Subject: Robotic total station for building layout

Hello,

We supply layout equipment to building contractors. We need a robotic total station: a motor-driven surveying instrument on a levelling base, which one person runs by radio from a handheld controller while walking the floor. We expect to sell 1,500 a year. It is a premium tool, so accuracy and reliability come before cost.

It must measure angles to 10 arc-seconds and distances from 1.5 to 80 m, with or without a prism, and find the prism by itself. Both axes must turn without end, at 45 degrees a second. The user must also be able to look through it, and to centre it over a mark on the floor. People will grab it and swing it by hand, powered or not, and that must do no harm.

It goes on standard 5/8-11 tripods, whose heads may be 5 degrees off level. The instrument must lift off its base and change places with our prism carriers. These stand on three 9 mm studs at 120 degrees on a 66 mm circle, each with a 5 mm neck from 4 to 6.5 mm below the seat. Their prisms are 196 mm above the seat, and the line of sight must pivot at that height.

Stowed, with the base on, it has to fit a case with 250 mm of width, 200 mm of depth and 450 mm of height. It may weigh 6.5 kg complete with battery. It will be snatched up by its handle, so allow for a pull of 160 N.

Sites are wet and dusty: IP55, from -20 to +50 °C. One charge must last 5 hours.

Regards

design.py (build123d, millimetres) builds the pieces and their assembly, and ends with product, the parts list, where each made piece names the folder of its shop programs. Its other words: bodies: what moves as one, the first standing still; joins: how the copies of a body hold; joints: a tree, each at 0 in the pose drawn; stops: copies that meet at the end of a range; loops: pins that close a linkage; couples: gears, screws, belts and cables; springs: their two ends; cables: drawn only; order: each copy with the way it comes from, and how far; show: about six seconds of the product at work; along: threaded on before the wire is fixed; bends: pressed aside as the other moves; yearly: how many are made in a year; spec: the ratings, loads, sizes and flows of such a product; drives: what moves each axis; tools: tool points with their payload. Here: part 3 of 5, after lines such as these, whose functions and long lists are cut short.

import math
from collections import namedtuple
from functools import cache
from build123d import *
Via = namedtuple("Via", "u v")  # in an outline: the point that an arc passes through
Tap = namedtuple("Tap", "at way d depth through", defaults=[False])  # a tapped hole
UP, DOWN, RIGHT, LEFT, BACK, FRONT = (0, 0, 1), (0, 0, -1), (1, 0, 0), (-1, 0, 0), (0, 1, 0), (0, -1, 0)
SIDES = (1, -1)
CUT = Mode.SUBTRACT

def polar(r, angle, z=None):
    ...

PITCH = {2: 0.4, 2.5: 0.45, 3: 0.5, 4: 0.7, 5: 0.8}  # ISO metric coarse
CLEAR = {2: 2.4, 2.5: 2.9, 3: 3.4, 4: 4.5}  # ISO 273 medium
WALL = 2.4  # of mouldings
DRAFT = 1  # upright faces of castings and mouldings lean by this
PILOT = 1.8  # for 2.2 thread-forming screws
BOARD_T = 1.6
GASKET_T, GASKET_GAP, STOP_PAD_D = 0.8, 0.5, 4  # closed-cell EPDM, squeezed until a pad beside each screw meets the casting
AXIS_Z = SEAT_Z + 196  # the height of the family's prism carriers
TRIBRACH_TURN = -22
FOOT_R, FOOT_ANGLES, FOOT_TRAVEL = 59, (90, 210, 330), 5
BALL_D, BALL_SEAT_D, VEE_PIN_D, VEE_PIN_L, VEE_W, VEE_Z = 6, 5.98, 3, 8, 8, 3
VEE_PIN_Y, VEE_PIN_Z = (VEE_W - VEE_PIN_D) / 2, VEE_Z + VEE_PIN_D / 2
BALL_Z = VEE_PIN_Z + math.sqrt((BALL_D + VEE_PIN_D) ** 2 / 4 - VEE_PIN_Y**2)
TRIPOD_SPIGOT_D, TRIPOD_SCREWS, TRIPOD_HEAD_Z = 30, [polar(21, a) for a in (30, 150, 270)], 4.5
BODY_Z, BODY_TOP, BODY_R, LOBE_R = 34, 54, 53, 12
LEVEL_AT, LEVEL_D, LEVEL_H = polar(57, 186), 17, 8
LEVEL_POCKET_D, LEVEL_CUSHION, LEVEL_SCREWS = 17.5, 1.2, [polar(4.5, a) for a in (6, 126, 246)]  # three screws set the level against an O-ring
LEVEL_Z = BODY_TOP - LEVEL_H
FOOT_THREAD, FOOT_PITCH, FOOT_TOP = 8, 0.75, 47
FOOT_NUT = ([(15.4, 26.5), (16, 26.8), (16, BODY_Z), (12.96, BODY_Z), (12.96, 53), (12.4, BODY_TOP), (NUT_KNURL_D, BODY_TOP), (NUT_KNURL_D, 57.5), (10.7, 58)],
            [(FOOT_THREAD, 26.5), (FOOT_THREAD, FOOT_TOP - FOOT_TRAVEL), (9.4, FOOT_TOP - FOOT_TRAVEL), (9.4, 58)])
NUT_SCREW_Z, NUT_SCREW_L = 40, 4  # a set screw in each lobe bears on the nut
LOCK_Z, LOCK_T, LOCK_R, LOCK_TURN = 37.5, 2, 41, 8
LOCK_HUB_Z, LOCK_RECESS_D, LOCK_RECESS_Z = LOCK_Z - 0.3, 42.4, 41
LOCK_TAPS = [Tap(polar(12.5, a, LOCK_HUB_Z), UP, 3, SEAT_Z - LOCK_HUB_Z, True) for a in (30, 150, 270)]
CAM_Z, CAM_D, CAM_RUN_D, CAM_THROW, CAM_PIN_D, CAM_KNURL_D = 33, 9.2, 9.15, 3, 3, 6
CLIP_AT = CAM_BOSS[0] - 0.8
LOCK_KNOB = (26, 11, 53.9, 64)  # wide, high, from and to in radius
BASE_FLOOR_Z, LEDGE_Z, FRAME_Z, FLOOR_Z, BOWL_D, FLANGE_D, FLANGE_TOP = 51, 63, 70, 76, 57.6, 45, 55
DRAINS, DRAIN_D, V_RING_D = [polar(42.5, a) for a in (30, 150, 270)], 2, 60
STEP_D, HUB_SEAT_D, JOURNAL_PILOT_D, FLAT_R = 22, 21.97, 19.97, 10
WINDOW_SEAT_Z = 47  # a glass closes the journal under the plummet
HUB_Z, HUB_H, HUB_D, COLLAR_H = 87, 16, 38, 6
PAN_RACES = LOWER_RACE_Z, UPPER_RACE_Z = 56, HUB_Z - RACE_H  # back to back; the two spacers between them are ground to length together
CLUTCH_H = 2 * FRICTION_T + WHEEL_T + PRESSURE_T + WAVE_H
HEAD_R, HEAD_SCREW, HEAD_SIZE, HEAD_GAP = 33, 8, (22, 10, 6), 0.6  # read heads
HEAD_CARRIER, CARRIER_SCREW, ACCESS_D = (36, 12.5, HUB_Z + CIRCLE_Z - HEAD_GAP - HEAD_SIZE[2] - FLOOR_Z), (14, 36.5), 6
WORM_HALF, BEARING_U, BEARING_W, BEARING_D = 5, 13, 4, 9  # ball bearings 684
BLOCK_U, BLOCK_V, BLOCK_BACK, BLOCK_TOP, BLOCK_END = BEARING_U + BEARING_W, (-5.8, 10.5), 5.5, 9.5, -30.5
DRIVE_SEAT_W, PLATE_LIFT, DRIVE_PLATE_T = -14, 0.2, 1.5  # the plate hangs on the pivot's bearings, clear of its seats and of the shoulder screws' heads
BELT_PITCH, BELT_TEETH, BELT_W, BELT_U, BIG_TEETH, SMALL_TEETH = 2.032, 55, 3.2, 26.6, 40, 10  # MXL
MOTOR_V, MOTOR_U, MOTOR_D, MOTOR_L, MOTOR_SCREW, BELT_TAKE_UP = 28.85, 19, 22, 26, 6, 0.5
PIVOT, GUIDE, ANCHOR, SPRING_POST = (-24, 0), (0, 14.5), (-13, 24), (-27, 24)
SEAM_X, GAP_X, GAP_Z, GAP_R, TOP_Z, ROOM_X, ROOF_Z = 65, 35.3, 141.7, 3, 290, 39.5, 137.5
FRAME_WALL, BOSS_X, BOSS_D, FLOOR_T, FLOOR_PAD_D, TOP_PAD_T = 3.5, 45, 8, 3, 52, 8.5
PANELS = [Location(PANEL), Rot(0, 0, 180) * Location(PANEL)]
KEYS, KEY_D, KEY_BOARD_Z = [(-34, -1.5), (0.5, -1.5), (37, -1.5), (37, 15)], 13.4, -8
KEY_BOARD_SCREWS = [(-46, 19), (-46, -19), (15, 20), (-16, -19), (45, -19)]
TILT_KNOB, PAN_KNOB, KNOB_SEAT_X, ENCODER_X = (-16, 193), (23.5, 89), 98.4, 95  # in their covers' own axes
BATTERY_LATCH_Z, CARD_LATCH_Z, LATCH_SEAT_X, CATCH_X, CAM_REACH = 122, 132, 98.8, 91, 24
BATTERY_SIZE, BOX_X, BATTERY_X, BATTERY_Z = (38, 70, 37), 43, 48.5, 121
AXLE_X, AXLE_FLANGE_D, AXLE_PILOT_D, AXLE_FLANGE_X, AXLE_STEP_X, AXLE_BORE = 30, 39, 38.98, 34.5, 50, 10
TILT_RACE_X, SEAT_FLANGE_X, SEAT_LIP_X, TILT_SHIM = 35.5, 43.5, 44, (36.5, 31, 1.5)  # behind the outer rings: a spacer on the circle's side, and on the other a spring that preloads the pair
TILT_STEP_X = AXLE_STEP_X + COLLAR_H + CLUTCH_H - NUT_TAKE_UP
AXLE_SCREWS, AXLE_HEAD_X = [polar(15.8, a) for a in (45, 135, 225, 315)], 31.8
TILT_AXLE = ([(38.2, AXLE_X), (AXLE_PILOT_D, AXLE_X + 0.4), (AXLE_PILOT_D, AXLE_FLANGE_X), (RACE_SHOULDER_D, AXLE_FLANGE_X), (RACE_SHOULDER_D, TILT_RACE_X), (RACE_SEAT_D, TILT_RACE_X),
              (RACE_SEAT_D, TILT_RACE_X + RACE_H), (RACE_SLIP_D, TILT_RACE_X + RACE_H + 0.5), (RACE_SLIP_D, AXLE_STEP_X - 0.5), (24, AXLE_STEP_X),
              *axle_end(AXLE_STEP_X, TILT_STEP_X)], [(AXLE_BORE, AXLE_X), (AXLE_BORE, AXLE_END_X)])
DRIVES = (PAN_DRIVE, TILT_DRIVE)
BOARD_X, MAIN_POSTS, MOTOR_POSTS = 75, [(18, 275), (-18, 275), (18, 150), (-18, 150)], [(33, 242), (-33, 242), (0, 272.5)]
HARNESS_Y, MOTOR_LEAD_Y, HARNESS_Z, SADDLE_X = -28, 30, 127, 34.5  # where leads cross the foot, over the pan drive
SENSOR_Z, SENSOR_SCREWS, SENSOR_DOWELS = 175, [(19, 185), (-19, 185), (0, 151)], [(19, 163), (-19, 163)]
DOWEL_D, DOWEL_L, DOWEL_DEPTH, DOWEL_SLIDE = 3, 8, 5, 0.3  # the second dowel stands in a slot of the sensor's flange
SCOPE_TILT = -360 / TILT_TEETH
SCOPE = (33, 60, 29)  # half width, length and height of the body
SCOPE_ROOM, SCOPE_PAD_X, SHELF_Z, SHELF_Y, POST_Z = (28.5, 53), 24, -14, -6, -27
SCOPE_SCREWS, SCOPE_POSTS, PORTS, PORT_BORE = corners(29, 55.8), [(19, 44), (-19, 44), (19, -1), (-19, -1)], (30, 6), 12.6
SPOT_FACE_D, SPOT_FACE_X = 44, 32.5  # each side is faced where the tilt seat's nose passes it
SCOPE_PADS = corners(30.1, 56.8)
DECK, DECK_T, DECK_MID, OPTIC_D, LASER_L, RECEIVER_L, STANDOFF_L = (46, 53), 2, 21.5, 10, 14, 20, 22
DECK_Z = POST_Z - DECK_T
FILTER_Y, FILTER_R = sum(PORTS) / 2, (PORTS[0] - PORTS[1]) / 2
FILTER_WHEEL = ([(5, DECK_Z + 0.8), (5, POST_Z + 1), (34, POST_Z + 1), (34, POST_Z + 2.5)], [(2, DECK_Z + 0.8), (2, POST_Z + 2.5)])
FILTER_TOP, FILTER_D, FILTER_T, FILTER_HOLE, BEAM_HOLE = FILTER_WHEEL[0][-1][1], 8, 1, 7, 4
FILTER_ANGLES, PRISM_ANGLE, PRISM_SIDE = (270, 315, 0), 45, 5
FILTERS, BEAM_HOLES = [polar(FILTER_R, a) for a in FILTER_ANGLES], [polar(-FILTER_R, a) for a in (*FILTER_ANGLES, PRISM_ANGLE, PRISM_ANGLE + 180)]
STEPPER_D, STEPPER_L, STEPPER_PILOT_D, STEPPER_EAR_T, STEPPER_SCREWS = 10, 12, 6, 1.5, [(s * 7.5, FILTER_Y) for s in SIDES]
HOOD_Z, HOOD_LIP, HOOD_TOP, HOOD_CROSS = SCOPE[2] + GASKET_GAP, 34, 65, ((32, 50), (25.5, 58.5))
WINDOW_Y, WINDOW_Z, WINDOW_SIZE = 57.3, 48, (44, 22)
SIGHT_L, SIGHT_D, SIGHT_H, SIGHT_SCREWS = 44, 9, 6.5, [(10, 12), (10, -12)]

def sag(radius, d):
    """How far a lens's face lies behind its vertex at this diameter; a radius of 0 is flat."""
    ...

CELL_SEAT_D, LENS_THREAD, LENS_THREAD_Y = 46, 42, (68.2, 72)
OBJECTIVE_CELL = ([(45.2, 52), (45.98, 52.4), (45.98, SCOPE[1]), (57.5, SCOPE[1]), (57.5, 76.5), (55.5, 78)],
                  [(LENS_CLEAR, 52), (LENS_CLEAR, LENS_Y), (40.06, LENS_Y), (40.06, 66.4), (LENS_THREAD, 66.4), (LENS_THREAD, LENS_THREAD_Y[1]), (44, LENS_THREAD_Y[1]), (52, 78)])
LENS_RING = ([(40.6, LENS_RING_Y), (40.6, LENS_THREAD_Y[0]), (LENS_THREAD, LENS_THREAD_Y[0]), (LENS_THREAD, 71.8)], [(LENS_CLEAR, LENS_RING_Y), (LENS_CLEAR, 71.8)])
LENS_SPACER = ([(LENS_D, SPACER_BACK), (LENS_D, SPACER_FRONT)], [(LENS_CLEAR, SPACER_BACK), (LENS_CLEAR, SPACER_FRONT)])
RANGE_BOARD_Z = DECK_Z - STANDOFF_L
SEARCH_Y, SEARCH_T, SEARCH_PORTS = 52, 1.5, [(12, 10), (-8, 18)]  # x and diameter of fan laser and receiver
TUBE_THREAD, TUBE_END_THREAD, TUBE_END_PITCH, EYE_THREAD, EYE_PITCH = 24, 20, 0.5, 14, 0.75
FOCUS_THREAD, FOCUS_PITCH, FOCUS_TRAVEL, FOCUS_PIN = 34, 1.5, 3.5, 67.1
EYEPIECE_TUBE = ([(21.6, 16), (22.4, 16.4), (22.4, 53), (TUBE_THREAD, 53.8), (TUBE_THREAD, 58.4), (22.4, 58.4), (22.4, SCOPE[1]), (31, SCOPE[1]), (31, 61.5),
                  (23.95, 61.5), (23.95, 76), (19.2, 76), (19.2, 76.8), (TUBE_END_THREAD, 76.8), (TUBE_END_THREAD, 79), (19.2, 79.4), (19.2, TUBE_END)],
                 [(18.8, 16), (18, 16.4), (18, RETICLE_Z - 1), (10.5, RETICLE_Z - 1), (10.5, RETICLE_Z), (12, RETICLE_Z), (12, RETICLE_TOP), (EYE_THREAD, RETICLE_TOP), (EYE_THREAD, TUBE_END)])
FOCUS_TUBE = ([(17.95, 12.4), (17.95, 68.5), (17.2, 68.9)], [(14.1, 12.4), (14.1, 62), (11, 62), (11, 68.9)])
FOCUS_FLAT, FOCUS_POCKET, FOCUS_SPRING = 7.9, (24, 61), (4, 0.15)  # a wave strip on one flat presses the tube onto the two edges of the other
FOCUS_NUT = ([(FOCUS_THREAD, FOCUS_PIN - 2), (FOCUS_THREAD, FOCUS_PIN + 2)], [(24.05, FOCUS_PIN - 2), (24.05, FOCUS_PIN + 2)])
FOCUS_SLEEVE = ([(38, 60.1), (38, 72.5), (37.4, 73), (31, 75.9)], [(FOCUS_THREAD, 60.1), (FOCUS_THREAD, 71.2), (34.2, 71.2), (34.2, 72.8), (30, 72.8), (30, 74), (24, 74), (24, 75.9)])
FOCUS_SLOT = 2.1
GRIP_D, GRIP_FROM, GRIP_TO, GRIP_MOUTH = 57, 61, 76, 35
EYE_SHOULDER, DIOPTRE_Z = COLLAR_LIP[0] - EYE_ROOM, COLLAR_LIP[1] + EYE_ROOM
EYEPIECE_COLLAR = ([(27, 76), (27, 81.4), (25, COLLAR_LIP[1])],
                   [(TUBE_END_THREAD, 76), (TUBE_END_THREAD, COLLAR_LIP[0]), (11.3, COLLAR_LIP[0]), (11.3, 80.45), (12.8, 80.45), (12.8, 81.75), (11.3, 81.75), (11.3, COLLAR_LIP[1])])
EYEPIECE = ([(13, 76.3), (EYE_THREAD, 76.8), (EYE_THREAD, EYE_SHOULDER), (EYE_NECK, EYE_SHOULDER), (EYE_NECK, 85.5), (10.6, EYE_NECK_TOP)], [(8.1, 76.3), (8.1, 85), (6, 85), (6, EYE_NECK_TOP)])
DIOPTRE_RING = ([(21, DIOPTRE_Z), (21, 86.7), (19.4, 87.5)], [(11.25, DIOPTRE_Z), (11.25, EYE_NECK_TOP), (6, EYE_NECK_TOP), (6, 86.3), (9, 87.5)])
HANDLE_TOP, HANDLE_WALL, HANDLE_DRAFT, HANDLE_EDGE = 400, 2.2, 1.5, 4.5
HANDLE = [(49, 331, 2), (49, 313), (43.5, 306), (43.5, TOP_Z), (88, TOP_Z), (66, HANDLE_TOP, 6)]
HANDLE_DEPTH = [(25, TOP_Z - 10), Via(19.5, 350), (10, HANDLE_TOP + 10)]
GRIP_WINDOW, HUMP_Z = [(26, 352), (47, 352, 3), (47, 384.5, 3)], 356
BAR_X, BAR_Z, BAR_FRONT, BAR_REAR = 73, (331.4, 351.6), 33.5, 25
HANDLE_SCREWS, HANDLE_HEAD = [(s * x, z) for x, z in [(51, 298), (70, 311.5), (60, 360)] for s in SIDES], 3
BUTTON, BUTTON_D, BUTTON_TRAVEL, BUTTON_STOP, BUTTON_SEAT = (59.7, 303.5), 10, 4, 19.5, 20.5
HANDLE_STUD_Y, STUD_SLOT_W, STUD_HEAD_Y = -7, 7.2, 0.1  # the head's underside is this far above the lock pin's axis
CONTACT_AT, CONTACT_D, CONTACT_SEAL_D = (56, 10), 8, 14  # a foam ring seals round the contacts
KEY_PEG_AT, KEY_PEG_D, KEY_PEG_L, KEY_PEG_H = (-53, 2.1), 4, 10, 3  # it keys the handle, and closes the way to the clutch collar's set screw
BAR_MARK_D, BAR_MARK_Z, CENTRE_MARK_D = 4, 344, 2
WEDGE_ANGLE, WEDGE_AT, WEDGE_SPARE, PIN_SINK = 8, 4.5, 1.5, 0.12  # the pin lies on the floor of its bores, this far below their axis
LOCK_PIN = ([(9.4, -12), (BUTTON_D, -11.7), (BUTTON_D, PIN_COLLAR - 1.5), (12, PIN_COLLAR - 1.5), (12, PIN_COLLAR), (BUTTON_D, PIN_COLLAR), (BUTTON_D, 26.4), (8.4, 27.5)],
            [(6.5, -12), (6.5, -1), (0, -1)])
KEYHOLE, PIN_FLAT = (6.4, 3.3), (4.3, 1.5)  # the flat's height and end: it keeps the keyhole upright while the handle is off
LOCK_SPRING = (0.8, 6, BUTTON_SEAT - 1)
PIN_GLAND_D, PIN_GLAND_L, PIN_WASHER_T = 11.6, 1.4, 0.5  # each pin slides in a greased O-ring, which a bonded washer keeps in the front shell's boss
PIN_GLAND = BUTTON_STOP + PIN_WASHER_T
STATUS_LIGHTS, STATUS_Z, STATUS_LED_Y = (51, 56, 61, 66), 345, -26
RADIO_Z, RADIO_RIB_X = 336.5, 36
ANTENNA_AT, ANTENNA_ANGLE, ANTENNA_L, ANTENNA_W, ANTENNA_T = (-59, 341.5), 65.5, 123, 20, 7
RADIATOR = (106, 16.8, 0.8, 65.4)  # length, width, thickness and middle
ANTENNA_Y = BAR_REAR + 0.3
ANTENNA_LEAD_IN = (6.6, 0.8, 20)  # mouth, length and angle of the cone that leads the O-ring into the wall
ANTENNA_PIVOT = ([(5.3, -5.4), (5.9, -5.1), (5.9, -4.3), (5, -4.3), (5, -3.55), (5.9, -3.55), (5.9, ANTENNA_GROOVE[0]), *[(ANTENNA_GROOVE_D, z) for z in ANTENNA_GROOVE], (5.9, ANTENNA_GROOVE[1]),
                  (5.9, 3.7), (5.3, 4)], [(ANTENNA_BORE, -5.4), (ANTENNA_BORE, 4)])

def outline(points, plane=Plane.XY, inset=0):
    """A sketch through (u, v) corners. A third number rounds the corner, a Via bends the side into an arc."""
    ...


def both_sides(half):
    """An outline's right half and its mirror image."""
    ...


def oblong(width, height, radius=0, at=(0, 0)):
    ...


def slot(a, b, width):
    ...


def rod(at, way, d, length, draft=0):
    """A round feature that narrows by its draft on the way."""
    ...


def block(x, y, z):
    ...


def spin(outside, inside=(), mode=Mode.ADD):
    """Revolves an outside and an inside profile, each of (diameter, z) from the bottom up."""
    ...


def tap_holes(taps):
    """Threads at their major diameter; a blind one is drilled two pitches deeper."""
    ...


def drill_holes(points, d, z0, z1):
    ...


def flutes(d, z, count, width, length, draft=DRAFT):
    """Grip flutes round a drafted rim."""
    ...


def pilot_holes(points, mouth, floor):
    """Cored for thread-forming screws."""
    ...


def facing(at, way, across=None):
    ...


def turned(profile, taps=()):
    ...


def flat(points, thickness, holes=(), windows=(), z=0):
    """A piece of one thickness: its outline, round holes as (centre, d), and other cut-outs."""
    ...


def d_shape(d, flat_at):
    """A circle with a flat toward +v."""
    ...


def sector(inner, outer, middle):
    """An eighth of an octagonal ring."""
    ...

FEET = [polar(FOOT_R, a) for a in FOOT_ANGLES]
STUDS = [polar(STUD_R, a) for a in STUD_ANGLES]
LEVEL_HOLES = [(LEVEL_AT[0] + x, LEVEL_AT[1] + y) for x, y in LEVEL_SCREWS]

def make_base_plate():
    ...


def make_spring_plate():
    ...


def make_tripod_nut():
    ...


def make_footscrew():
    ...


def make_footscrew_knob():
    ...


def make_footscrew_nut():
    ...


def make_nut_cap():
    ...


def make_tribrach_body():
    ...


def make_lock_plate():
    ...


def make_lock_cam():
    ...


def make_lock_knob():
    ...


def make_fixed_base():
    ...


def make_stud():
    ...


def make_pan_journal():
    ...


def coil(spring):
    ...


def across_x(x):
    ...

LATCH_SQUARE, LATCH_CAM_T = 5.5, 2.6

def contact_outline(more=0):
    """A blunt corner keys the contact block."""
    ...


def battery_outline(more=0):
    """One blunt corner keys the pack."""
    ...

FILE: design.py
# ================================================================ telescope
SCOPE_TAPS = [
    *[Tap((*p, s * SCOPE[2]), (0, 0, -s), 2, 6) for s in SIDES for p in SCOPE_SCREWS],
    *[Tap((s * AXLE_X, *p), (-s, 0, 0), 2.5, AXLE_X - SCOPE_PAD_X, True) for s in SIDES for p in AXLE_SCREWS],
    *[Tap((0, 56.3, s * SCOPE[2]), (0, 0, -s), 3, 6.2, True) for s in SIDES],
    *[Tap((*p, POST_Z), UP, 2.5, 6.5) for p in SCOPE_POSTS],
    *[Tap((*p, SCOPE[2]), DOWN, 2.5, 6) for p in SCOPE_POSTS[:2]],
]


def scope_outside(stock=0):
    x, y, z = SCOPE
    with BuildPart() as body:
        lean = (z + stock) * math.tan(math.radians(DRAFT))
        side = both_sides([(x + 0.3 - lean, -z - stock), (x + 0.3, 0), (x + 0.3 - lean, z + stock)])
        extrude(outline(side, Plane.XZ), y + 2 * stock, both=True)
        if stock:
            extrude(outline(both_sides([(y + stock, -z - stock), (y + stock + lean, 0), (y + stock, z + stock)]), Plane.YZ), 40, both=True, mode=Mode.INTERSECT)
    return body.part


def scope_core(stock=0, reach=1):
    # The sand core, less the axle pads, the shelf for the splitter and the posts
    with BuildPart() as core:
        extrude(outline(oblong(2 * SCOPE_ROOM[0], 2 * SCOPE_ROOM[1], 4)), SCOPE[2] + reach, both=True)
        add([rod((s * SCOPE_PAD_X, 0, 0), (s, 0, 0), 41, 8) for s in SIDES], mode=CUT)
        add(block((-30, 30), (SHELF_Y, 54), (SHELF_Z - 4, SHELF_Z)), mode=CUT)
        if stock:
            add(block((-14, 14), (SHELF_Y, 44), (SHELF_Z, SHELF_Z + stock)), mode=CUT)
        add([rod((*p, SHELF_Z - 1), DOWN, 7, SHELF_Z - 1 - POST_Z + stock) for p in SCOPE_POSTS], mode=CUT)
        for x, y in SCOPE_POSTS[:2]:
            extrude(outline(slot((x, y), (x * 1.45, y), 7), Plane.XY.offset(POST_Z + 1)), SCOPE[2] + stock - POST_Z - 1, mode=CUT)
    return core.part


def make_telescope_body():
    with BuildPart() as body:
        add(scope_outside())
        add(scope_core(), mode=CUT)
        add([rod((0, SCOPE[1], 0), FRONT, CELL_SEAT_D, 8.5), rod((0, -SCOPE[1], 0), BACK, TUBE_THREAD, 7.5)], mode=CUT)
        add([rod((s * AXLE_X, 0, 0), (s, 0, 0), AXLE_FLANGE_D, 5) for s in SIDES] + [rod((s * 20, 0, 0), (s, 0, 0), AXLE_BORE, 12) for s in SIDES], mode=CUT)
        add([rod((s * SPOT_FACE_X, 0, 0), (s, 0, 0), SPOT_FACE_D, 2) for s in SIDES], mode=CUT)
        drill_holes([(0, y) for y in PORTS], PORT_BORE, POST_Z, SHELF_Z)
        tap_holes(SCOPE_TAPS)
    return body.part


STEPPER_TAPS = [Tap((*p, DECK_Z), UP, 2, DECK_T, True) for p in STEPPER_SCREWS]


def make_ranging_deck():
    holes = [((0, FILTER_Y), STEPPER_PILOT_D + 0.2), *[((0, y), OPTIC_D + 1) for y in PORTS], *[(p, CLEAR[2.5]) for p in SCOPE_POSTS]]
    with BuildPart() as deck:
        add(flat(oblong(*DECK, 2, (0, DECK_MID)), DECK_T, holes, z=DECK_Z))
        tap_holes(STEPPER_TAPS)
    return deck.part


def make_filter_wheel():
    with BuildPart() as wheel:
        spin(*FILTER_WHEEL)
        drill_holes(FILTERS, FILTER_HOLE, POST_Z, FILTER_TOP)
        drill_holes(BEAM_HOLES, BEAM_HOLE, POST_Z, FILTER_TOP)
    return wheel.part


def make_tilt_axle():
    with BuildPart() as axle:
        spin(*TILT_AXLE)
        add(block((FLAT_R, 15), (-8, 8), (AXLE_STEP_X + 1, TILT_STEP_X)), mode=CUT)
        drill_holes(AXLE_SCREWS, CLEAR[2.5], AXLE_X, AXLE_FLANGE_X)
        drill_holes(AXLE_SCREWS, 5, AXLE_HEAD_X, TILT_RACE_X)
    return axle.part


def hood_body(inset=0):
    """A telescope cover above its lip: the corners are notched for the screws."""
    (x1, y1), (x2, y2) = HOOD_CROSS
    start = HOOD_Z + (-1 if inset else 1)
    with BuildPart() as hood:
        for x, y in ((x1, y1), (x2, y2)):
            with BuildPart() as arm:
                extrude(outline(oblong(2 * (x - inset), 2 * (y - inset), 4.2 - inset), Plane.XY.offset(start)), HOOD_TOP - inset - start, taper=DRAFT)
                fillet(arm.edges().group_by(Axis.Z)[-1], 3.2 - inset)
    return hood.part


def hood_features():
    extrude(outline(oblong(2 * SCOPE[0] - 0.3, 2 * SCOPE[1], 1), Plane.XY.offset(HOOD_Z)), HOOD_LIP - HOOD_Z, taper=DRAFT)
    add(hood_body())
    add(hood_body(WALL - 0.2), mode=CUT)
    add([rod((*p, HOOD_TOP - 1), DOWN, 5, 7, DRAFT) for p in SIGHT_SCREWS])
    pilot_holes(SIGHT_SCREWS, HOOD_TOP, HOOD_TOP - 5.5)
    add([rod((*p, SCOPE[2]), UP, STOP_PAD_D, 1) for p in SCOPE_PADS])
    add([rod((*p, SCOPE[2]), UP, CLEAR[2], HOOD_LIP - SCOPE[2], -0.6) for p in SCOPE_SCREWS], mode=CUT)


def make_ranging_cover():
    with BuildPart() as cover:
        hood_features()
    return cover.part


def window_recess():
    return [block((-w / 2, w / 2), (y, 70), (WINDOW_Z - h / 2, WINDOW_Z + h / 2)) for w, h, y in
            [(WINDOW_SIZE[0] + 0.2, WINDOW_SIZE[1] + 0.2, WINDOW_Y), (WINDOW_SIZE[0] - 3, WINDOW_SIZE[1] - 3, 54)]]


def make_search_cover():
    with BuildPart() as cover:
        hood_features()
        add(window_recess(), mode=CUT)
    return cover.part


def make_telescope_gasket():
    """The corner screws stand outside the seal."""
    rim = [(27.3, -59.8), (27.3, -54, 1.5), (32.6, -54), (32.6, 54), (27.3, 54, 1.5), (27.3, 59.8)]
    window = [(22, -56), (22, -49, 3), (29, -49), (29, 49), (22, 49, 3), (22, 56)]
    return flat(both_sides(rim), GASKET_T, windows=[both_sides(window)])


SIGHT_SECTION = [(-2, 0), (14, 0), (14, 2), (2, 2), (2, 2.47), Via(0, SIGHT_H + SIGHT_D / 2), (-2, 2.47)]
SIGHT_BORE = 6.1


def make_sight():
    with BuildPart() as sight:
        extrude(outline(SIGHT_SECTION, Plane.XZ), SIGHT_L / 2, both=True)
        add(rod((0, -SIGHT_L / 2, SIGHT_H), BACK, SIGHT_BORE, SIGHT_L), mode=CUT)
        drill_holes(SIGHT_SCREWS, 2.5, 0, 2)
    return sight.part


def make_search_bracket():
    t, z, half = SEARCH_T, SCOPE[2], 21.5
    y, top, cw = SEARCH_Y - 2 * t, WINDOW_Z + 11.5, z + 2 * t
    with BuildPart() as bracket:
        section = [(40, z), (y, z), Via(y + 2 * t * 0.7071, cw - 2 * t * 0.7071), (SEARCH_Y, cw), (SEARCH_Y, top), (SEARCH_Y - t, top), (SEARCH_Y - t, cw), Via(y + t * 0.7071, cw - t * 0.7071), (y, z + t), (40, z + t)]
        extrude(outline(section, Plane.YZ), half + 0.3, both=True)
        drill_holes(SCOPE_POSTS[:2], CLEAR[2.5], z, z + t)
        add([rod((x, SEARCH_Y, WINDOW_Z), FRONT, d + 0.2, t) for x, d in SEARCH_PORTS], mode=CUT)
    return bracket.part

def make_objective_cell():
    return turned(OBJECTIVE_CELL)


def make_lens_ring():
    return turned(LENS_RING)


def make_lens_spacer():
    return turned(LENS_SPACER)


def make_eyepiece_tube():
    with BuildPart() as tube:
        spin(*EYEPIECE_TUBE)
        extrude(outline(slot((0, FOCUS_PIN - FOCUS_TRAVEL), (0, FOCUS_PIN + FOCUS_TRAVEL), FOCUS_SLOT), across_x(8)), 4, mode=CUT)
    return tube.part


FOCUS_TUBE_TAP = Tap((9, 0, FOCUS_PIN), LEFT, 2, 3.7, True)


def make_focus_tube():
    with BuildPart() as tube:
        spin(*FOCUS_TUBE)
        add([block((-6, 6), (FOCUS_FLAT, 10), FOCUS_POCKET), block((-6, 6), (-FOCUS_FLAT, -10), (0, 80))], mode=CUT)
        tap_holes([FOCUS_TUBE_TAP])
    return tube.part


def make_focus_nut():
    with BuildPart() as nut:
        spin(*FOCUS_NUT)
        add(rod((11, 0, FOCUS_PIN), RIGHT, 2.05, 7), mode=CUT)
    return nut.part


def make_focus_sleeve():
    return turned(FOCUS_SLEEVE)


def make_focus_grip():
    sleeve = FOCUS_SLEEVE[0][0][0]
    with BuildPart() as grip:
        spin([(GRIP_D, GRIP_FROM), (GRIP_D - 0.4, GRIP_TO - 4), (GRIP_D - 5, GRIP_TO - 1), (GRIP_MOUTH + 2, GRIP_TO)],
             [(sleeve + 0.3, GRIP_FROM), (sleeve + 0.06, 72.5), (37.4, 73.1), (GRIP_MOUTH, 74.2), (GRIP_MOUTH + 0.4, GRIP_TO)])
        spin([(GRIP_D - 5.4, GRIP_FROM), (GRIP_D - 5.8, GRIP_TO - 4.6), (GRIP_D - 8, GRIP_TO - 3.2)], [(sleeve + 4, GRIP_FROM), (sleeve + 4.4, GRIP_TO - 3.2)], CUT)
        flutes(GRIP_D, GRIP_FROM, 48, 2, GRIP_TO - GRIP_FROM - 2)
    return grip.part


COLLAR_FLUTES, EYEPIECE_FLUTES, FLUTE_D = (24, 27, 76), (20, 21, DIOPTRE_Z), 1.5  # count, diameter, where they begin


def make_eyepiece_collar():
    count, d, z = COLLAR_FLUTES
    with BuildPart() as collar:
        spin(*EYEPIECE_COLLAR)
        flutes(d, z, count, FLUTE_D, 6, 0)
    return collar.part


def make_eyepiece():
    return turned(EYEPIECE)


def make_dioptre_ring():
    count, d, z = EYEPIECE_FLUTES
    with BuildPart() as dioptre:
        spin(*DIOPTRE_RING)
        flutes(d, z, count, FLUTE_D, 6, 0)
    return dioptre.part


# ================================================================ radio handle: both shells are built toward -y, the rear one is turned round
@cache
def handle_body(bar, inset=0):
    """Half of the handle, with a crossbar that bulges to the depth bar; or the same form further in."""
    start, lean = Plane.XZ.offset(-1 if inset else 0), math.tan(math.radians(HANDLE_DRAFT))
    depth = [Via(-p.u + inset, p.v) if isinstance(p, Via) else (-p[0] + inset, p[1]) for p in HANDLE_DEPTH]
    window = both_sides(GRIP_WINDOW) + [Via(0, HUMP_Z)]
    profile = [(x, z - (z == TOP_Z and not inset), *radius) for x, z, *radius in HANDLE]  # the soles are cut flat, without draft
    with BuildPart() as crossbar:
        x, (low, high) = BAR_X - inset, BAR_Z
        extrude(outline(oblong(2 * x, high - low - 2 * inset, at=(0, (low + high) / 2)), Plane.XZ.offset(2)), bar - inset - 2, taper=HANDLE_DRAFT)
        fillet(crossbar.faces().sort_by(Axis.Y)[0].edges().filter_by(Axis.X), (8 if bar == BAR_FRONT else 3) - inset)
    with BuildPart() as half:
        extrude(outline(both_sides(profile), start, inset), 27, taper=HANDLE_DRAFT)
        extrude(outline(window, Plane.XZ.offset(30), -inset - 30 * lean), -32, taper=HANDLE_DRAFT, mode=CUT)
        extrude(outline([(2, depth[0][1]), *depth, (2, depth[-1][1])], Plane.YZ), 100, both=True, mode=Mode.INTERSECT)
        face = half.faces().filter_by(GeomType.CYLINDER).sort_by(SortBy.AREA)[-1]
        fillet([e for e in face.edges() if e.center().Z > 332.9 or abs(e.center().X) > 70 and e.center().Z > 300], HANDLE_EDGE - inset)
        add(crossbar.part)
        add(block((-100, 100), (-40, 5), (TOP_Z - 5, TOP_Z)), mode=CUT)
    return half.part


def handle_features(bar, bosses):
    """The shell, its bosses, and two slotted ribs for the radio board."""
    with BuildPart() as inside:
        add(bosses)
        for s in SIDES:
            extrude(outline(oblong(1.8, 22, at=(s * RADIO_RIB_X, sum(BAR_Z) / 2)), Plane.XZ.offset(bar)), -10, taper=DRAFT)
        add(block((-60, 60), (0, 6 - bar), (RADIO_Z - 0.05, RADIO_Z + BOARD_T + 0.05)), mode=CUT)
        add(handle_body(bar, HANDLE_WALL / 2), mode=Mode.INTERSECT)
    add(handle_body(bar))
    add(handle_body(bar, HANDLE_WALL), mode=CUT)
    add(inside.part)
    add(rod((0, 0, HUMP_Z + 0.2), DOWN, CENTRE_MARK_D, 0.9, 40), mode=CUT)  # the pan axis's mark, for centring under a point


def stud_slots():
    return [extrude(outline(slot((s * BUTTON[0], HANDLE_STUD_Y), (s * BUTTON[0], 5), STUD_SLOT_W), Plane.XY.offset(TOP_Z - 1)), 4.2, mode=Mode.PRIVATE) for s in SIDES]


def peg_notch():
    x, y = KEY_PEG_AT
    return extrude(outline(slot((-x, -y), (-x, 5), KEY_PEG_D + 0.4), Plane.XY.offset(TOP_Z - 1)), 4.2, mode=Mode.PRIVATE)


def contact_hole():
    return rod((-CONTACT_AT[0], -CONTACT_AT[1], TOP_Z - 1), UP, CONTACT_D + 0.1, 4)


def handle_counterbores():
    return [rod((x, -30, z), BACK, 5, 30 - HANDLE_HEAD, 0.5) for x, z in HANDLE_SCREWS]


def make_handle_front():
    x, z = BUTTON
    with BuildPart() as shell:
        handle_features(BAR_FRONT, [*[rod((u, -26, v), BACK, 7.6, 26, 0.5) for u, v in HANDLE_SCREWS], *[rod((s * x, -26, z), BACK, 14.6, 26 - PIN_GLAND, DRAFT) for s in SIDES]])
        for s in SIDES:
            pad = [(s * 45.2, 291.2), (s * 66.5, 291.2), (s * 66.5, 311.5, 6), (s * 50.4, 311.5), (s * 45.2, 305)]
            extrude(outline(pad, Plane.XZ.offset(22.6)), 2.2, taper=10)
            add([rod((s * x, -30, z + PIN_SINK), BACK, BUTTON_D + 0.3, 30 - PIN_GLAND), rod((s * x, -PIN_GLAND, z), FRONT, PIN_GLAND_D, PIN_GLAND_L)], mode=CUT)
        add([*stud_slots(), *handle_counterbores(), rod((0, 0.4 - BAR_FRONT, BAR_MARK_Z), FRONT, BAR_MARK_D, 1)], mode=CUT)
        add([rod((u, 0, v), FRONT, 2.5, HANDLE_HEAD) for u, v in HANDLE_SCREWS], mode=CUT)
        add([rod((u, -BAR_FRONT - 1, STATUS_Z), BACK, 1.6, 5) for u in STATUS_LIGHTS], mode=CUT)
    return shell.part


def make_handle_rear():
    x, z = BUTTON
    pivot_x, pivot_z = -ANTENNA_AT[0], ANTENNA_AT[1]
    with BuildPart() as shell:
        webs = [extrude(outline(slot((u, v), (math.copysign(x, u), z), 4.6), Plane.XZ.offset(26)), -21, taper=0.5, mode=Mode.PRIVATE) for u, v in HANDLE_SCREWS[:2]]
        handle_features(BAR_REAR, [*[rod((u, -26, v), BACK, 5.2, 26, 0.5) for u, v in HANDLE_SCREWS], *[rod((s * x, -26, z), BACK, 13.4, 22, 0.5) for s in SIDES], *webs])
        for s in SIDES:
            extrude(outline(d_shape(BUTTON_D + 0.5, PIN_FLAT[0] + 0.3), Plane((s * x, -3, z + PIN_SINK), RIGHT, FRONT)), BUTTON_SEAT - 3, taper=0.5, mode=CUT)
            with BuildPart():  # a tongue closes the front shell's slot behind the stud
                extrude(outline(oblong(STUD_SLOT_W - 0.2, 2 * HANDLE_WALL, at=(s * x, TOP_Z)), Plane.XZ), HANDLE_STUD_Y + STUD_SLOT_W / 2, taper=DRAFT)
                split(bisect_by=Plane.XY.offset(TOP_Z))
        add([rod((u, 0, v), FRONT, PILOT, 7.5, 0.6) for u, v in HANDLE_SCREWS], mode=CUT)
        add([peg_notch(), contact_hole()], mode=CUT)
        add([rod((pivot_x, -BAR_REAR - 1, pivot_z), BACK, 6.1, 5), rod((pivot_x, -BAR_REAR, pivot_z), BACK, *ANTENNA_LEAD_IN)], mode=CUT)
        for angle in (135, 315):  # the antenna's stops
            extrude(outline(sector(5.3, 8.2, angle), Plane((pivot_x, 1.3 - ANTENNA_Y, pivot_z), LEFT, FRONT)), 4.6, taper=0.6)
    return shell.part


WEDGE = Plane((0, STUD_HEAD_Y, WEDGE_AT), LEFT, (0, *polar(1, WEDGE_ANGLE)))
PIN_HELD, PIN_FREE = -HANDLE_STUD_Y - WEDGE_SPARE, -HANDLE_STUD_Y + BUTTON_TRAVEL
WEDGE_RUN = [(0, PIN_HELD - WEDGE_AT), (0, PIN_FREE - WEDGE_AT - 0.5)]


def make_lock_pin():
    """z points out of the handle's front, y up. The stud's head passes the keyhole when the pin is pressed."""
    wide, narrow = KEYHOLE
    with BuildPart() as pin:
        spin(*LOCK_PIN)
        extrude(outline(slot(*WEDGE_RUN, wide), WEDGE), 7, mode=CUT)
        extrude(outline(slot((0, PIN_HELD), (0, PIN_FREE), narrow), Plane.XZ), 6, both=True, mode=CUT)
        add([rod((0, 6, PIN_FREE), FRONT, wide, 12), block((-5, 5), (PIN_FLAT[0], 6), (-13, PIN_FLAT[1]))], mode=CUT)
    return pin.part


def make_lock_spring():
    return coil(LOCK_SPRING)


def make_antenna():
    """The blade lies along x, open toward z = 0. Two blocks meet the handle's lugs, folded and upright."""
    r, wall = ANTENNA_W / 2, 1.5
    blade = [(0, r), Via(-r, 0), (0, -r), (ANTENNA_L - 3, -r), (ANTENNA_L - 3, r)]
    with BuildPart() as antenna:
        extrude(outline(blade), ANTENNA_T, taper=DRAFT)
        extrude(outline(oblong(4, 15, at=(ANTENNA_L - 2, -2)), Plane.XY.offset(ANTENNA_T - 2)), 2, taper=DRAFT)  # a lip for the fingernail
        extrude(outline(blade, inset=wall), ANTENNA_T - wall, taper=DRAFT, mode=CUT)
        for s in SIDES:  # ledges for the radiator, which closes the blade
            extrude(outline(oblong(RADIATOR[0] - 8, 0.9, at=(RADIATOR[3], s * 5)), Plane.XY.offset(RADIATOR[2])), ANTENNA_T - 1 - RADIATOR[2], taper=-DRAFT)
        add(rod((0, 0, ANTENNA_T - 1), DOWN, 9.2, ANTENNA_T - 1 + ANTENNA_Y - BAR_REAR, DRAFT))
        for angle in (90, 270):
            extrude(outline(sector(4, r - 0.5, angle), Plane.XY.offset(ANTENNA_T - 1)), 1.2 - ANTENNA_T, taper=0.6)
            add(rod(polar(6.8, angle, 0), UP, 2, ANTENNA_T - wall, 0.6), mode=CUT)
        add(rod((0, 0, -1), UP, 6.08, ANTENNA_T - wall + 1, 0.6), mode=CUT)
        extrude(outline(oblong(4, 2, at=(4, 0)), Plane.XY.offset(-1)), ANTENNA_T - wall + 1, taper=DRAFT, mode=CUT)
    return antenna.part


def make_antenna_pivot():
    return turned(ANTENNA_PIVOT)


# ================================================================ circuit boards, bare: outline, holes, and the holes' diameter
MAIN_MID, MOTOR_MID = 212, 240
MAIN_BOARD = (both_sides([(21.5, -66, 2), (21.5, 66.5, 3)]), [(y, z - MAIN_MID) for y, z in MAIN_POSTS], 3.2)
MOTOR_BOARD = (both_sides([(24, -28, 2), (24, -4, 2), (36.8, -2, 2), (36.8, 7, 3), (22, 20, 2), (17, 36.5, 3)]), [(-y, z - MOTOR_MID) for y, z in MOTOR_POSTS], 3.2)
KEY_BOARD = (oblong(100, 48, 2), KEY_BOARD_SCREWS, 2.4)
RANGING_BOARD = (oblong(46, 80, 2, (0, 8)), SCOPE_POSTS, 2.7)
NOTCH_IN, NOTCH_OUT = RADIO_RIB_X - 1.1, RADIO_RIB_X + 1.1
RADIO_BOARD = (both_sides([(NOTCH_IN, -29), (NOTCH_IN, -27.3, 0.5), (NOTCH_OUT, -27.3, 0.5), (NOTCH_OUT, -29), (68, -29, 1), (68, -16, 1), (50, -14, 1), (50, 20.5, 1),
                           (NOTCH_OUT, 20.5), (NOTCH_OUT, 18.8, 0.5), (NOTCH_IN, 18.8, 0.5), (NOTCH_IN, 20.5)]), [], 0)
MAIN_AT = facing((BOARD_X, 0, MAIN_MID), RIGHT, BACK)
MOTOR_AT = facing((-BOARD_X, 0, MOTOR_MID), LEFT, FRONT)
KEYS_AT = PANELS[0] * Pos(0, 0, KEY_BOARD_Z - BOARD_T)
SCOPE_AT = Pos(0, 0, AXIS_Z) * Rot(SCOPE_TILT, 0, 0)
RANGING_AT = SCOPE_AT * facing((0, 0, RANGE_BOARD_Z), DOWN, LEFT)
RADIO_AT = Pos(0, 0, RADIO_Z)
MAIN_SOCKETS = {"harness": (-7, -66, 270), "pan knob": (6, -66, 270), "pan head 1": (-21.5, -49, 180), "pan head 2": (21.5, -49, 0), "keys": (-21.5, -37, 180), "speaker": (21.5, -39, 0),
                "plummet": (-21.5, -26, 180), "tilt sensor": (21.5, -29, 0), "tilt head 1": (-21.5, 0, 180), "tilt head 2": (21.5, 0, 0), "handle": (21.5, 38, 0)}
MOTOR_SOCKETS = {"tilt motor": (15.5, -28, 270), "battery": (1.5, -28, 270), "pan motor": (-13, -28, 270), "harness": (24, -13, 0), "tilt knob": (-24, -13, 180)}
KEY_SOCKETS = {"main": (50, -9, 0)}
RANGING_SOCKETS = {"slip ring": (-14, -32, 270), "camera": (0, -32, 270), "search": (14, -32, 270), "laser": (23, 30, 0), "receiver": (-23, 12, 180), "emitter": (23, -12, 0), "fan": (-23, -12, 180),
                   "filter": (23, -21, 0)}
RADIO_SOCKETS = {"foot": (50, 8, 0), "antenna": (-44, 8, 180)}


def board(shape):
    rim, holes, d = shape
    return flat(rim, BOARD_T, [(p, d) for p in holes])


def make_main_board():
    return board(MAIN_BOARD)


def make_motor_board():
    return board(MOTOR_BOARD)


def make_key_board():
    return board(KEY_BOARD)


def make_ranging_board():
    return board(RANGING_BOARD)


def make_radio_board():
    return board(RADIO_BOARD)


# ================================================================ bought parts
HEADS = {"cap": {2: (3.8, 2), 2.5: (4.5, 2.5), 3: (5.5, 3), 4: (7, 4)}, "pan": {2: (4, 1.6), 2.2: (4.2, 1.8), 2.5: (5, 2.1), 3: (5.6, 2.4), 4: (8, 3.1)}}


def hexagon(across):
    return [polar(across / math.sqrt(3), 60 * k) for k in range(6)]


def screw(head, d, length):
    with BuildPart() as fastener:
        tip = [(0.4, -length), (d, 1.75 - length)] if d == 2.2 else [(0.76 * d, -length), (d, 0.12 * d - length)]
        wide, high = HEADS[head][d] if head != "set" else (d, 0)
        crown = {"cap": [(wide, 0), (wide, 0.9 * high), (0.9 * wide, high)], "pan": [(wide, 0), (wide, 0.45 * high), (0.58 * wide, high)], "set": []}
        spin([*tip, (d, 0), *crown[head]])
        if head == "pan":
            add([block((-a * d, a * d), (-b * d, b * d), (0.4 * high, high)) for a, b in ((0.45, 0.1), (0.1, 0.45))], mode=CUT)
        else:
            extrude(outline(hexagon((0.8 if high else 0.5) * d), Plane.XY.offset(high)), -0.5 * d, mode=CUT)
    return fastener.part


def ring(outside, inside, high, z=0):
    return turned(([(outside, z), (outside, z + high)], [(inside, z), (inside, z + high)] if inside else []))


def ball_track(play=0):
    return Solid.make_torus(3.25, 0.7 + play, Plane.XY.offset(BEARING_W / 2))


def make_small_inner_ring():
    with BuildPart() as race:
        add(ring(5.6, 4, BEARING_W))
        add(ball_track(0.01), mode=CUT)
    return race.part


def make_small_outer_ring():
    """Of a bearing 684."""
    with BuildPart() as race:
        add([ring(BEARING_D, 5.8, BEARING_W), ball_track()])
    return race.part


def standoff(d, length):
    with BuildPart() as post:
        extrude(outline(hexagon(d + 2.5)), length)
        add(rod((0, 0, 0), DOWN, d, 5.5))
        add(rod((0, 0, length), DOWN, d, 6), mode=CUT)
    return post.part


def standoff_entry(d, length):
    threads = [{"male": True, "d": d, "pitch": PITCH[d], "from": [0, 0, 0], "to": [0, 0, -5.5]}, {"male": False, "d": d, "pitch": PITCH[d], "from": [0, 0, length], "to": [0, 0, length - 6]}]
    return {"bought": f"male-female hexagon standoff M{d} x {length} + 5.5, brass", "material": "brass", "finish": "brass", "threads": threads}


def dowel(d, length):
    return turned(([(0.8 * d, 0), (d, 0.1 * d), (d, length - 0.1 * d), (0.8 * d, length)], []))


def make_v_ring():
    """Its back lies at z = 0; the bush stretches its bore, and the ledge bends its lip back."""
    r, high = V_RING_D / 2, FRAME_Z - LEDGE_Z
    with BuildPart() as seal:
        revolve(outline([(r - 0.8, 0), (r - 0.8, -5.4), (r + 4.6, -high - 0.2), (r + 5, 0.3 - high), (r + 1.5, -4.6), (r + 5, -4), (r + 3.5, 0)], Plane.XZ), Axis.Z)
    return seal.part


def make_focus_spring():
    """Three arches between the focus tube's flat and the bore."""
    (wide, t), (start, end) = FOCUS_SPRING, FOCUS_POCKET
    crest, step = math.sqrt(9**2 - wide**2 / 4), (end - start - 1) / 6
    wave = lambda foot, top: [Via(top, start + 0.5 + k * step) if k % 2 else (foot, start + 0.5 + k * step) for k in range(7)]
    with BuildPart() as spring:
        extrude(outline(wave(FOCUS_FLAT, crest - t) + wave(FOCUS_FLAT + t, crest)[::-1], Plane.YZ), wide / 2, both=True)
    return spring.part


def make_battery():
    """A ribbon is folded over its face, to pull it out by."""
    face, top = BATTERY_X - BOX_X + BATTERY_SIZE[2], BATTERY_SIZE[1] / 2
    ribbon = [(top - 1, 0), (top - 1, 9, 2.3), (top - 8, 9, 2.3), (top - 8, 0.6), (10, 0.6), (10, 0.3), (top - 7.7, 0.3), (top - 7.7, 8.7, 2), (top - 1.3, 8.7, 2), (top - 1.3, 0)]
    with BuildPart() as battery:
        extrude(outline(battery_outline(), Plane.XY.offset(face)), -BATTERY_SIZE[2])
        extrude(outline(ribbon, Plane((0, 0, face), BACK, RIGHT)), 7, both=True)
    return battery.part


def wave_spring(inside, outside, t, high):
    rise = (high - t) / 2
    wave = lambda r: Edge.make_spline([polar(r, a, rise + rise * math.cos(math.radians(3 * a))) for a in range(0, 360, 10)], periodic=True)
    with BuildPart() as spring:
        extrude(Face.make_surface_from_curves(wave(inside / 2), wave(outside / 2)), t, dir=UP)
    return spring.part


def make_motor():
    with BuildPart() as motor:
        spin([(MOTOR_D - 3, -MOTOR_L), (MOTOR_D - 3, 2 - MOTOR_L), (MOTOR_D, 2 - MOTOR_L), (MOTOR_D, -0.6), (MOTOR_D - 1.2, 0), (7, 0), (7, 1)], [(0, -20), (2.04, -20), (2.04, 1)])
        drill_holes([(s * MOTOR_SCREW, 0) for s in SIDES], 2, -3.5, 0)
    return motor.part


BELT_R1, BELT_R2 = (teeth * BELT_PITCH / (2 * math.pi) for teeth in (BIG_TEETH, SMALL_TEETH))
BELT_LEAN = math.asin((BELT_R1 - BELT_R2) / MOTOR_V)
BELT_RUN, BELT_LAND = MOTOR_V * math.cos(BELT_LEAN), 0.254


def on_belt(s, out):
    """The point so far along the pitch line, and so far outside it."""
    a, small = BELT_LEAN, BELT_R2 * (math.pi - 2 * BELT_LEAN)
    if s < BELT_RUN:
        return (BELT_R1 + out) * math.sin(a) + s * math.cos(a), (BELT_R1 + out) * math.cos(a) - s * math.sin(a)
    if s < BELT_RUN + small:
        x, y = polar(BELT_R2 + out, math.degrees(math.pi / 2 - a - (s - BELT_RUN) / BELT_R2))
        return MOTOR_V + x, y
    if s < 2 * BELT_RUN + small:
        x, y = on_belt(2 * BELT_RUN + small - s, out)
        return x, -y
    return polar(BELT_R1 + out, math.degrees(a - math.pi / 2 - (s - 2 * BELT_RUN - small) / BELT_R1))


def make_belt():
    tooth = [(-0.57, 0), (-0.38, 0.46), (0.38, 0.46), (0.57, 0)]
    inside = [on_belt((k + 0.5) * BELT_PITCH + s, -BELT_LAND - depth) for k in range(BELT_TEETH) for s, depth in tooth]
    (x1, y1), (x2, y2) = on_belt(0, 0.38), on_belt(BELT_RUN, 0.38)
    back = [(x1, y1), (x2, y2), Via(MOTOR_V + BELT_R2 + 0.38, 0), (x2, -y2), (x1, -y1), Via(-BELT_R1 - 0.38, 0)]
    return flat(back, BELT_W, windows=[inside], z=-BELT_W / 2)


def pulley_teeth(r, teeth, first, z, width):
    groove = [(-0.66, 0), (-0.5, 0.62), (0.5, 0.62), (0.66, 0)]
    rim = [polar(r - BELT_LAND - depth, math.degrees(first + (k * BELT_PITCH + s) / r)) for k in range(teeth) for s, depth in groove]
    extrude(outline(rim, Plane.XY.offset(z)), width)


def make_worm_pulley():
    with BuildPart() as pulley:
        pulley_teeth(BELT_R1, BIG_TEETH, math.pi / 2 - BELT_LEAN + BELT_PITCH / 2 / BELT_R1, -1.8, 3.6)
        add([ring(27, 0, 0.6, -2.4), ring(27, 0, 0.6, 1.8), ring(10, 0, 6, -8.4)])
        add([rod((0, 0, -9), UP, 4, 12), rod((0, 0, -5.4), LEFT, 2.5, 6)], mode=CUT)
    return pulley.part


def make_motor_pulley():
    with BuildPart() as pulley:
        pulley_teeth(BELT_R2, SMALL_TEETH, math.pi / 2 - BELT_LEAN + (BELT_RUN - BELT_PITCH / 2) / BELT_R2, -3.2, 5.1)
        drill_holes([(0, 0)], 2.03, -4, 2)
    return pulley.part


def make_read_head():
    wide, deep, high = HEAD_SIZE
    with BuildPart() as head:
        extrude(outline(oblong(wide, deep, 3)), 2.5)
        extrude(outline(oblong(deep, deep)), high)
        drill_holes([(s * HEAD_SCREW, 0) for s in SIDES], CLEAR[2.5], 0, high)
    return head.part


def make_tilt_sensor():
    fit, (first, (u, v)) = DOWEL_D + 0.01, [(y, z - SENSOR_Z) for y, z in SENSOR_DOWELS]
    holes = [(first, fit), *[((y, z - SENSOR_Z), CLEAR[2.5]) for y, z in SENSOR_SCREWS]]
    with BuildPart() as sensor:
        add(flat(both_sides([(5, -28, 2), (23, -16, 2), (23, 18, 2)]), 2.5, holes, [slot((u - DOWEL_SLIDE, v), (u + DOWEL_SLIDE, v), fit)]))
        extrude(outline(oblong(30, 36, 3)), 21)
    return sensor.part


def make_encoder_body():
    with BuildPart() as encoder:
        add([block((-6, 6), (-6, 6), (-6.5, 0)), rod((0, 0, 0), UP, 7, 7), *[block((x - 0.4, x + 0.4), (-4.2, -3.8), (-10, -6)) for x in (-2.5, 0, 2.5)]])
        drill_holes([(0, 0)], 6.04, -4, 7)
    return encoder.part


def make_encoder_shaft():
    with BuildPart() as shaft:
        add(rod((0, 0, -4), UP, 6, 19))
        add(block((-4, 4), (1.5, 4), (7.6, 15)), mode=CUT)
    return shaft.part


def prism(points, high, z=0):
    return flat(points, high, z=z)


def lens(d, radii, thicknesses):
    """Light enters its vertex at z = 0, and runs along z."""
    face = lambda r, z: [(0, z), *[Via(d / 4, z + sag(r, d / 2))] * bool(r), (d / 2, z + sag(r, d))]
    with BuildPart() as glass:
        revolve(outline(face(radii[0], 0) + face(radii[-1], sum(thicknesses))[::-1], Plane.XZ), Axis.Z)
    return glass.part


def make_calibration_prism():
    """Its sloping ends stand over two opposite holes of the filter wheel."""
    half = PRISM_SIDE / 2
    with BuildPart() as glass:
        extrude(outline(both_sides([(FILTER_R + half, 0), (FILTER_R - half, PRISM_SIDE)]), Plane.XZ), half, both=True)
    return glass.part


def make_stepper():
    """Its face lies at z = 0."""
    ears = [(x, 0) for x, _ in STEPPER_SCREWS]
    with BuildPart() as motor:
        add(flat(slot(*ears, 4.4), STEPPER_EAR_T, [(p, 2.2) for p in ears], z=-STEPPER_EAR_T))
        spin([(STEPPER_D, -STEPPER_L), (STEPPER_D, 0), (STEPPER_PILOT_D, 0), (STEPPER_PILOT_D, 0.5)])
        drill_holes([(0, 0)], 2.04, -10, 1)
    return motor.part


def make_level():
    return turned(([(LEVEL_D, 0), (LEVEL_D, LEVEL_H + 0.6), (LEVEL_D - 1, LEVEL_H + 1.2)], [(0, LEVEL_H), (12, LEVEL_H), (13, LEVEL_H + 1.2)]), [Tap((*p, 0), UP, 2, 5, True) for p in LEVEL_SCREWS])


def make_slip_tracks():
    return turned(([(AXLE_BORE - 0.1, -5), (AXLE_BORE - 0.1, 0), (18, 0), (18, 1.2)], [(4, -5), (4, 0), (0, 0)]))


def make_slip_brushes():
    """The wires stand 1 clear of the disc. Each ends in a vee over its own track, which bends it back by 0.4."""
    wire = [(-11, -1.2), (-1.2, -1.2), (0, -2.55), (1.2, -1.2), (1.35, -1.33), (0, -2.8), (-1.3, -1.4), (-11, -1.4)]
    with BuildPart() as brushes:
        add(block((-10, 10), (-13, -10), (-2, 0)))
        for x in (-8, -6, -4, -2, 2, 4, 6, 8):
            extrude(outline(wire, across_x(x)), 0.1, both=True)
    return brushes.part


def make_battery_contacts():
    with BuildPart() as contacts:
        extrude(outline(contact_outline(-0.05), Plane.XY.offset(-1)), 3)
        extrude(outline(contact_outline(1.5), Plane.XY.offset(2)), 1.2)
        add([rod((x, 0, 3), UP, 2, BATTERY_X - BOX_X - 3) for x in (-6, 0, 6)])
    return contacts.part


def flanged(d, length, nose=4):
    """A round optical module that looks along +z from its flange."""
    return turned(([(d + 3, -length), (d + 3, 0), (d, 0), (d, nose)], []))


def make_status_light():
    """Its foot stands over the light on the radio board."""
    with BuildPart() as pipe:
        add([rod((0, STATUS_LED_Y + 0.75, STATUS_Z), FRONT, 1.5, STATUS_LED_Y + BAR_FRONT + 0.35), block((-0.7, 0.7), (STATUS_LED_Y - 0.7, STATUS_LED_Y + 0.7), (RADIO_Z + 2.8, STATUS_Z))])
    return pipe.part


def grommet(hole, bore, length):
    """Its flange lies under z = 0."""
    return turned(([(hole + 2, -1), (hole + 2, 0), (hole + 0.1, 0), (hole + 0.1, length)], [(bore, -1), (bore, length)]))


def make_wire_saddle():
    """It hangs from z = 0; the lead runs along x."""
    drop = ROOF_Z - HARNESS_Z + 1.5
    with BuildPart() as saddle:
        extrude(outline(oblong(10, 10, 1)), -1.2)
        extrude(outline(oblong(6, drop + 1, at=(0, -(drop + 1) / 2)), Plane.YZ), 1, both=True)
        extrude(outline(oblong(4, drop - 2, 1, (0, -drop / 2 - 1)), Plane.YZ), 1, both=True, mode=CUT)
    return saddle.part


def e_clip(groove, outside):
    with BuildPart() as clip:
        add(ring(outside, groove, 0.7))
        add(block((0, outside), (-0.43 * groove, 0.43 * groove), (0, 1)), mode=CUT)
    return clip.part


# ================================================================ where the groups stand
TRIBRACH = Rot(0, 0, TRIBRACH_TURN)
CAM_AT = TRIBRACH * facing((0, 0, CAM_Z), FRONT, RIGHT)
HOODS = [SCOPE_AT, SCOPE_AT * Rot(0, 180, 0)]
EYE, OBJECTIVE = (SCOPE_AT * facing((0, 0, 0), way, RIGHT) for way in (FRONT, BACK))
FILTER_AT = SCOPE_AT * Pos(0, FILTER_Y, 0)
MATCHING = [hood * Pos(0, PORTS[0], -SHELF_Z) for hood in HOODS]
SEATS = [facing((0, 0, AXIS_Z), (s, 0, 0), (0, s, 0)) for s in SIDES]
AXLES = RIGHT_AXLE, LEFT_AXLE = [SCOPE_AT * facing((0, 0, 0), (s, 0, 0), (0, 0, -s)) for s in SIDES]
RACES = [*[Pos(0, 0, z) for z in PAN_RACES], *[seat * Pos(0, 0, TILT_RACE_X) for seat in SEATS]]
HEAD_CARRIERS = [Pos(0, 0, FLOOR_Z) * Rot(0, 0, turn) for turn in (180, 0)]
VEE_PINS = [TRIBRACH * Rot(0, 0, a) * facing((FOOT_R - VEE_PIN_L / 2, s * VEE_PIN_Y, VEE_PIN_Z), RIGHT) for a in FOOT_ANGLES for s in SIDES]
HUBS = [TRIBRACH * Pos(0, 0, HUB_Z), RIGHT_AXLE * Pos(0, 0, AXLE_STEP_X)]
COLLAR_AT = LEFT_AXLE * Pos(0, 0, AXLE_STEP_X)
CLUTCHES = [HUBS[0] * Pos(0, 0, HUB_H), COLLAR_AT * Pos(0, 0, COLLAR_H)]
RING_NUTS = [*[clutch * Pos(0, 0, CLUTCH_H) for clutch in CLUTCHES], HUBS[1] * Pos(0, 0, HUB_H)]
WORMS = [drive * facing((0, 0, 0), RIGHT, FRONT) for drive in DRIVES]
KEEPERS = [drive * facing((BLOCK_U, 0, 0), RIGHT, BACK) for drive in DRIVES]
PIVOTS = [drive * Pos(*PIVOT, DRIVE_SEAT_W) for drive in DRIVES]
MOTORS = [drive * facing((MOTOR_U, MOTOR_V, 0), RIGHT, UP) for drive in DRIVES]
BELTS = [drive * facing((BELT_U, 0, 0), RIGHT, BACK) for drive in DRIVES]
HEADS_AT = [*[Pos(0, s * HEAD_R, FLOOR_Z + HEAD_CARRIER[2]) for s in (-1, 1)], *[facing((BOSS_X, s * HEAD_R, AXIS_Z), RIGHT, UP) for s in (-1, 1)]]
COVERS = RIGHT_SIDE, LEFT_SIDE = [Location(), Rot(0, 0, 180)]
ENCODERS = [side * facing((ENCODER_X, *knob), RIGHT, BACK) for side, knob in zip(COVERS, (PAN_KNOB, TILT_KNOB))]
LATCHES = [side * facing((LATCH_SEAT_X, 0, z), RIGHT, BACK) for side, z in zip(COVERS, (CARD_LATCH_Z, BATTERY_LATCH_Z))]
LATCH_CAMS = [latch * Pos(0, 0, CATCH_X - LATCH_SEAT_X - LATCH_CAM_T) for latch in LATCHES]
BOX_AT = facing((-BOX_X, 0, BATTERY_Z), LEFT, FRONT)
SENSOR_AT = facing((BOSS_X, 0, SENSOR_Z), RIGHT, BACK)
BUTTONS = [facing((s * BUTTON[0], 0, BUTTON[1]), FRONT, RIGHT) for s in SIDES]
ANTENNA = facing((ANTENNA_AT[0], ANTENNA_Y, ANTENNA_AT[1]), BACK, RIGHT) * Rot(0, 0, -ANTENNA_ANGLE)
CONTACTS_AT = Pos(*CONTACT_AT, TOP_Z)

def copies(piece, places):
    return [place * piece for place in places]


def at(places, points, z, flip=False):
    """Places for parts that stand at these points and this height of each of the given places."""
    return [place * Pos(*p, z) * Rot(180 * flip, 0, 0) for place in (places if isinstance(places, list) else [places]) for p in points]


def up(places, z):
    return at(places, [(0, 0)], z)


if __name__ == "__main__":
    assembly = Compound(children=[
        TRIBRACH * make_base_plate(),  # Base plate-1
        *copies(dowel(VEE_PIN_D, VEE_PIN_L), VEE_PINS),  # Vee pin
        TRIBRACH * make_spring_plate(),  # Spring plate-1
        TRIBRACH * make_tripod_nut(),  # Tripod nut-1
        *copies(screw("cap", 4, 12), at(TRIBRACH, TRIPOD_SCREWS, TRIPOD_HEAD_Z, True)),  # Base plate screw
        *copies(make_footscrew(), at(TRIBRACH, FEET, 0)),  # Footscrew
        *copies(Sphere(BALL_D / 2), at(TRIBRACH, FEET, BALL_Z)),  # Foot ball
        *copies(make_footscrew_knob(), at(TRIBRACH, FEET, 0)),  # Footscrew knob
        *copies(ring(9, 4.3, 0.8), at(TRIBRACH, FEET, FOOT_TOP)),  # Stop washer
        *copies(screw("pan", 4, 6), at(TRIBRACH, FEET, FOOT_TOP + 0.8)),  # Stop screw
        *copies(make_footscrew_nut(), at(TRIBRACH, FEET, 0)),  # Footscrew nut
        *copies(make_nut_cap(), at(TRIBRACH, FEET, 0)),  # Nut cap
        TRIBRACH * make_tribrach_body(),  # Tribrach body-1
        *copies(screw("set", 3, NUT_SCREW_L), [TRIBRACH * facing(polar(FOOT_R + FOOT_NUT[0][3][0] / 2 + NUT_SCREW_L, a, NUT_SCREW_Z), polar(1, a, 0)) for a in FOOT_ANGLES]),  # Nut set screw
        TRIBRACH * Pos(*LEVEL_AT, LEVEL_Z) * make_level(),  # Circular level-1
        TRIBRACH * Pos(*LEVEL_AT, LEVEL_Z - LEVEL_CUSHION / 2) * Torus(7.25, 0.75),  # Level cushion-1
        *copies(screw("cap", 2, 16), at(TRIBRACH, LEVEL_HOLES, BODY_Z, True)),  # Level screw
        TRIBRACH * Pos(0, 0, LOCK_Z + LOCK_T) * wave_spring(33, 41, 0.4, LOCK_RECESS_Z - LOCK_Z - LOCK_T),  # Lock plate spring-1
        TRIBRACH * make_lock_plate(),  # Lock plate-1
        *copies(ring(9, 3.2, 0.8), at(TRIBRACH, [t.at[:2] for t in LOCK_TAPS], LOCK_HUB_Z, True)),  # Lock plate washer
        *copies(screw("pan", 3, 6), at(TRIBRACH, [t.at[:2] for t in LOCK_TAPS], LOCK_HUB_Z - 0.8, True)),  # Lock plate screw
        CAM_AT * make_lock_cam(),  # Lock cam-1
        CAM_AT * Pos(0, 0, BODY_R) * wave_spring(6.4, 12, 0.15, LOCK_KNOB[2] - BODY_R),  # Lock wave washer-1
        CAM_AT * Pos(0, 0, CLIP_AT + 0.05) * Rot(0, 0, 90) * e_clip(6, 12),  # Lock clip-1
        CAM_AT * make_lock_knob(),  # Lock knob-1
        TRIBRACH * make_fixed_base(),  # Fixed base-1
        *copies(make_stud(), at(TRIBRACH, STUDS, 0)),  # Stud
        TRIBRACH * make_pan_journal(),  # Pan journal-1
        Pos(0, 0, WINDOW_SEAT_Z - 1) * ring(12.7, 0, 1),  # Plummet window-1
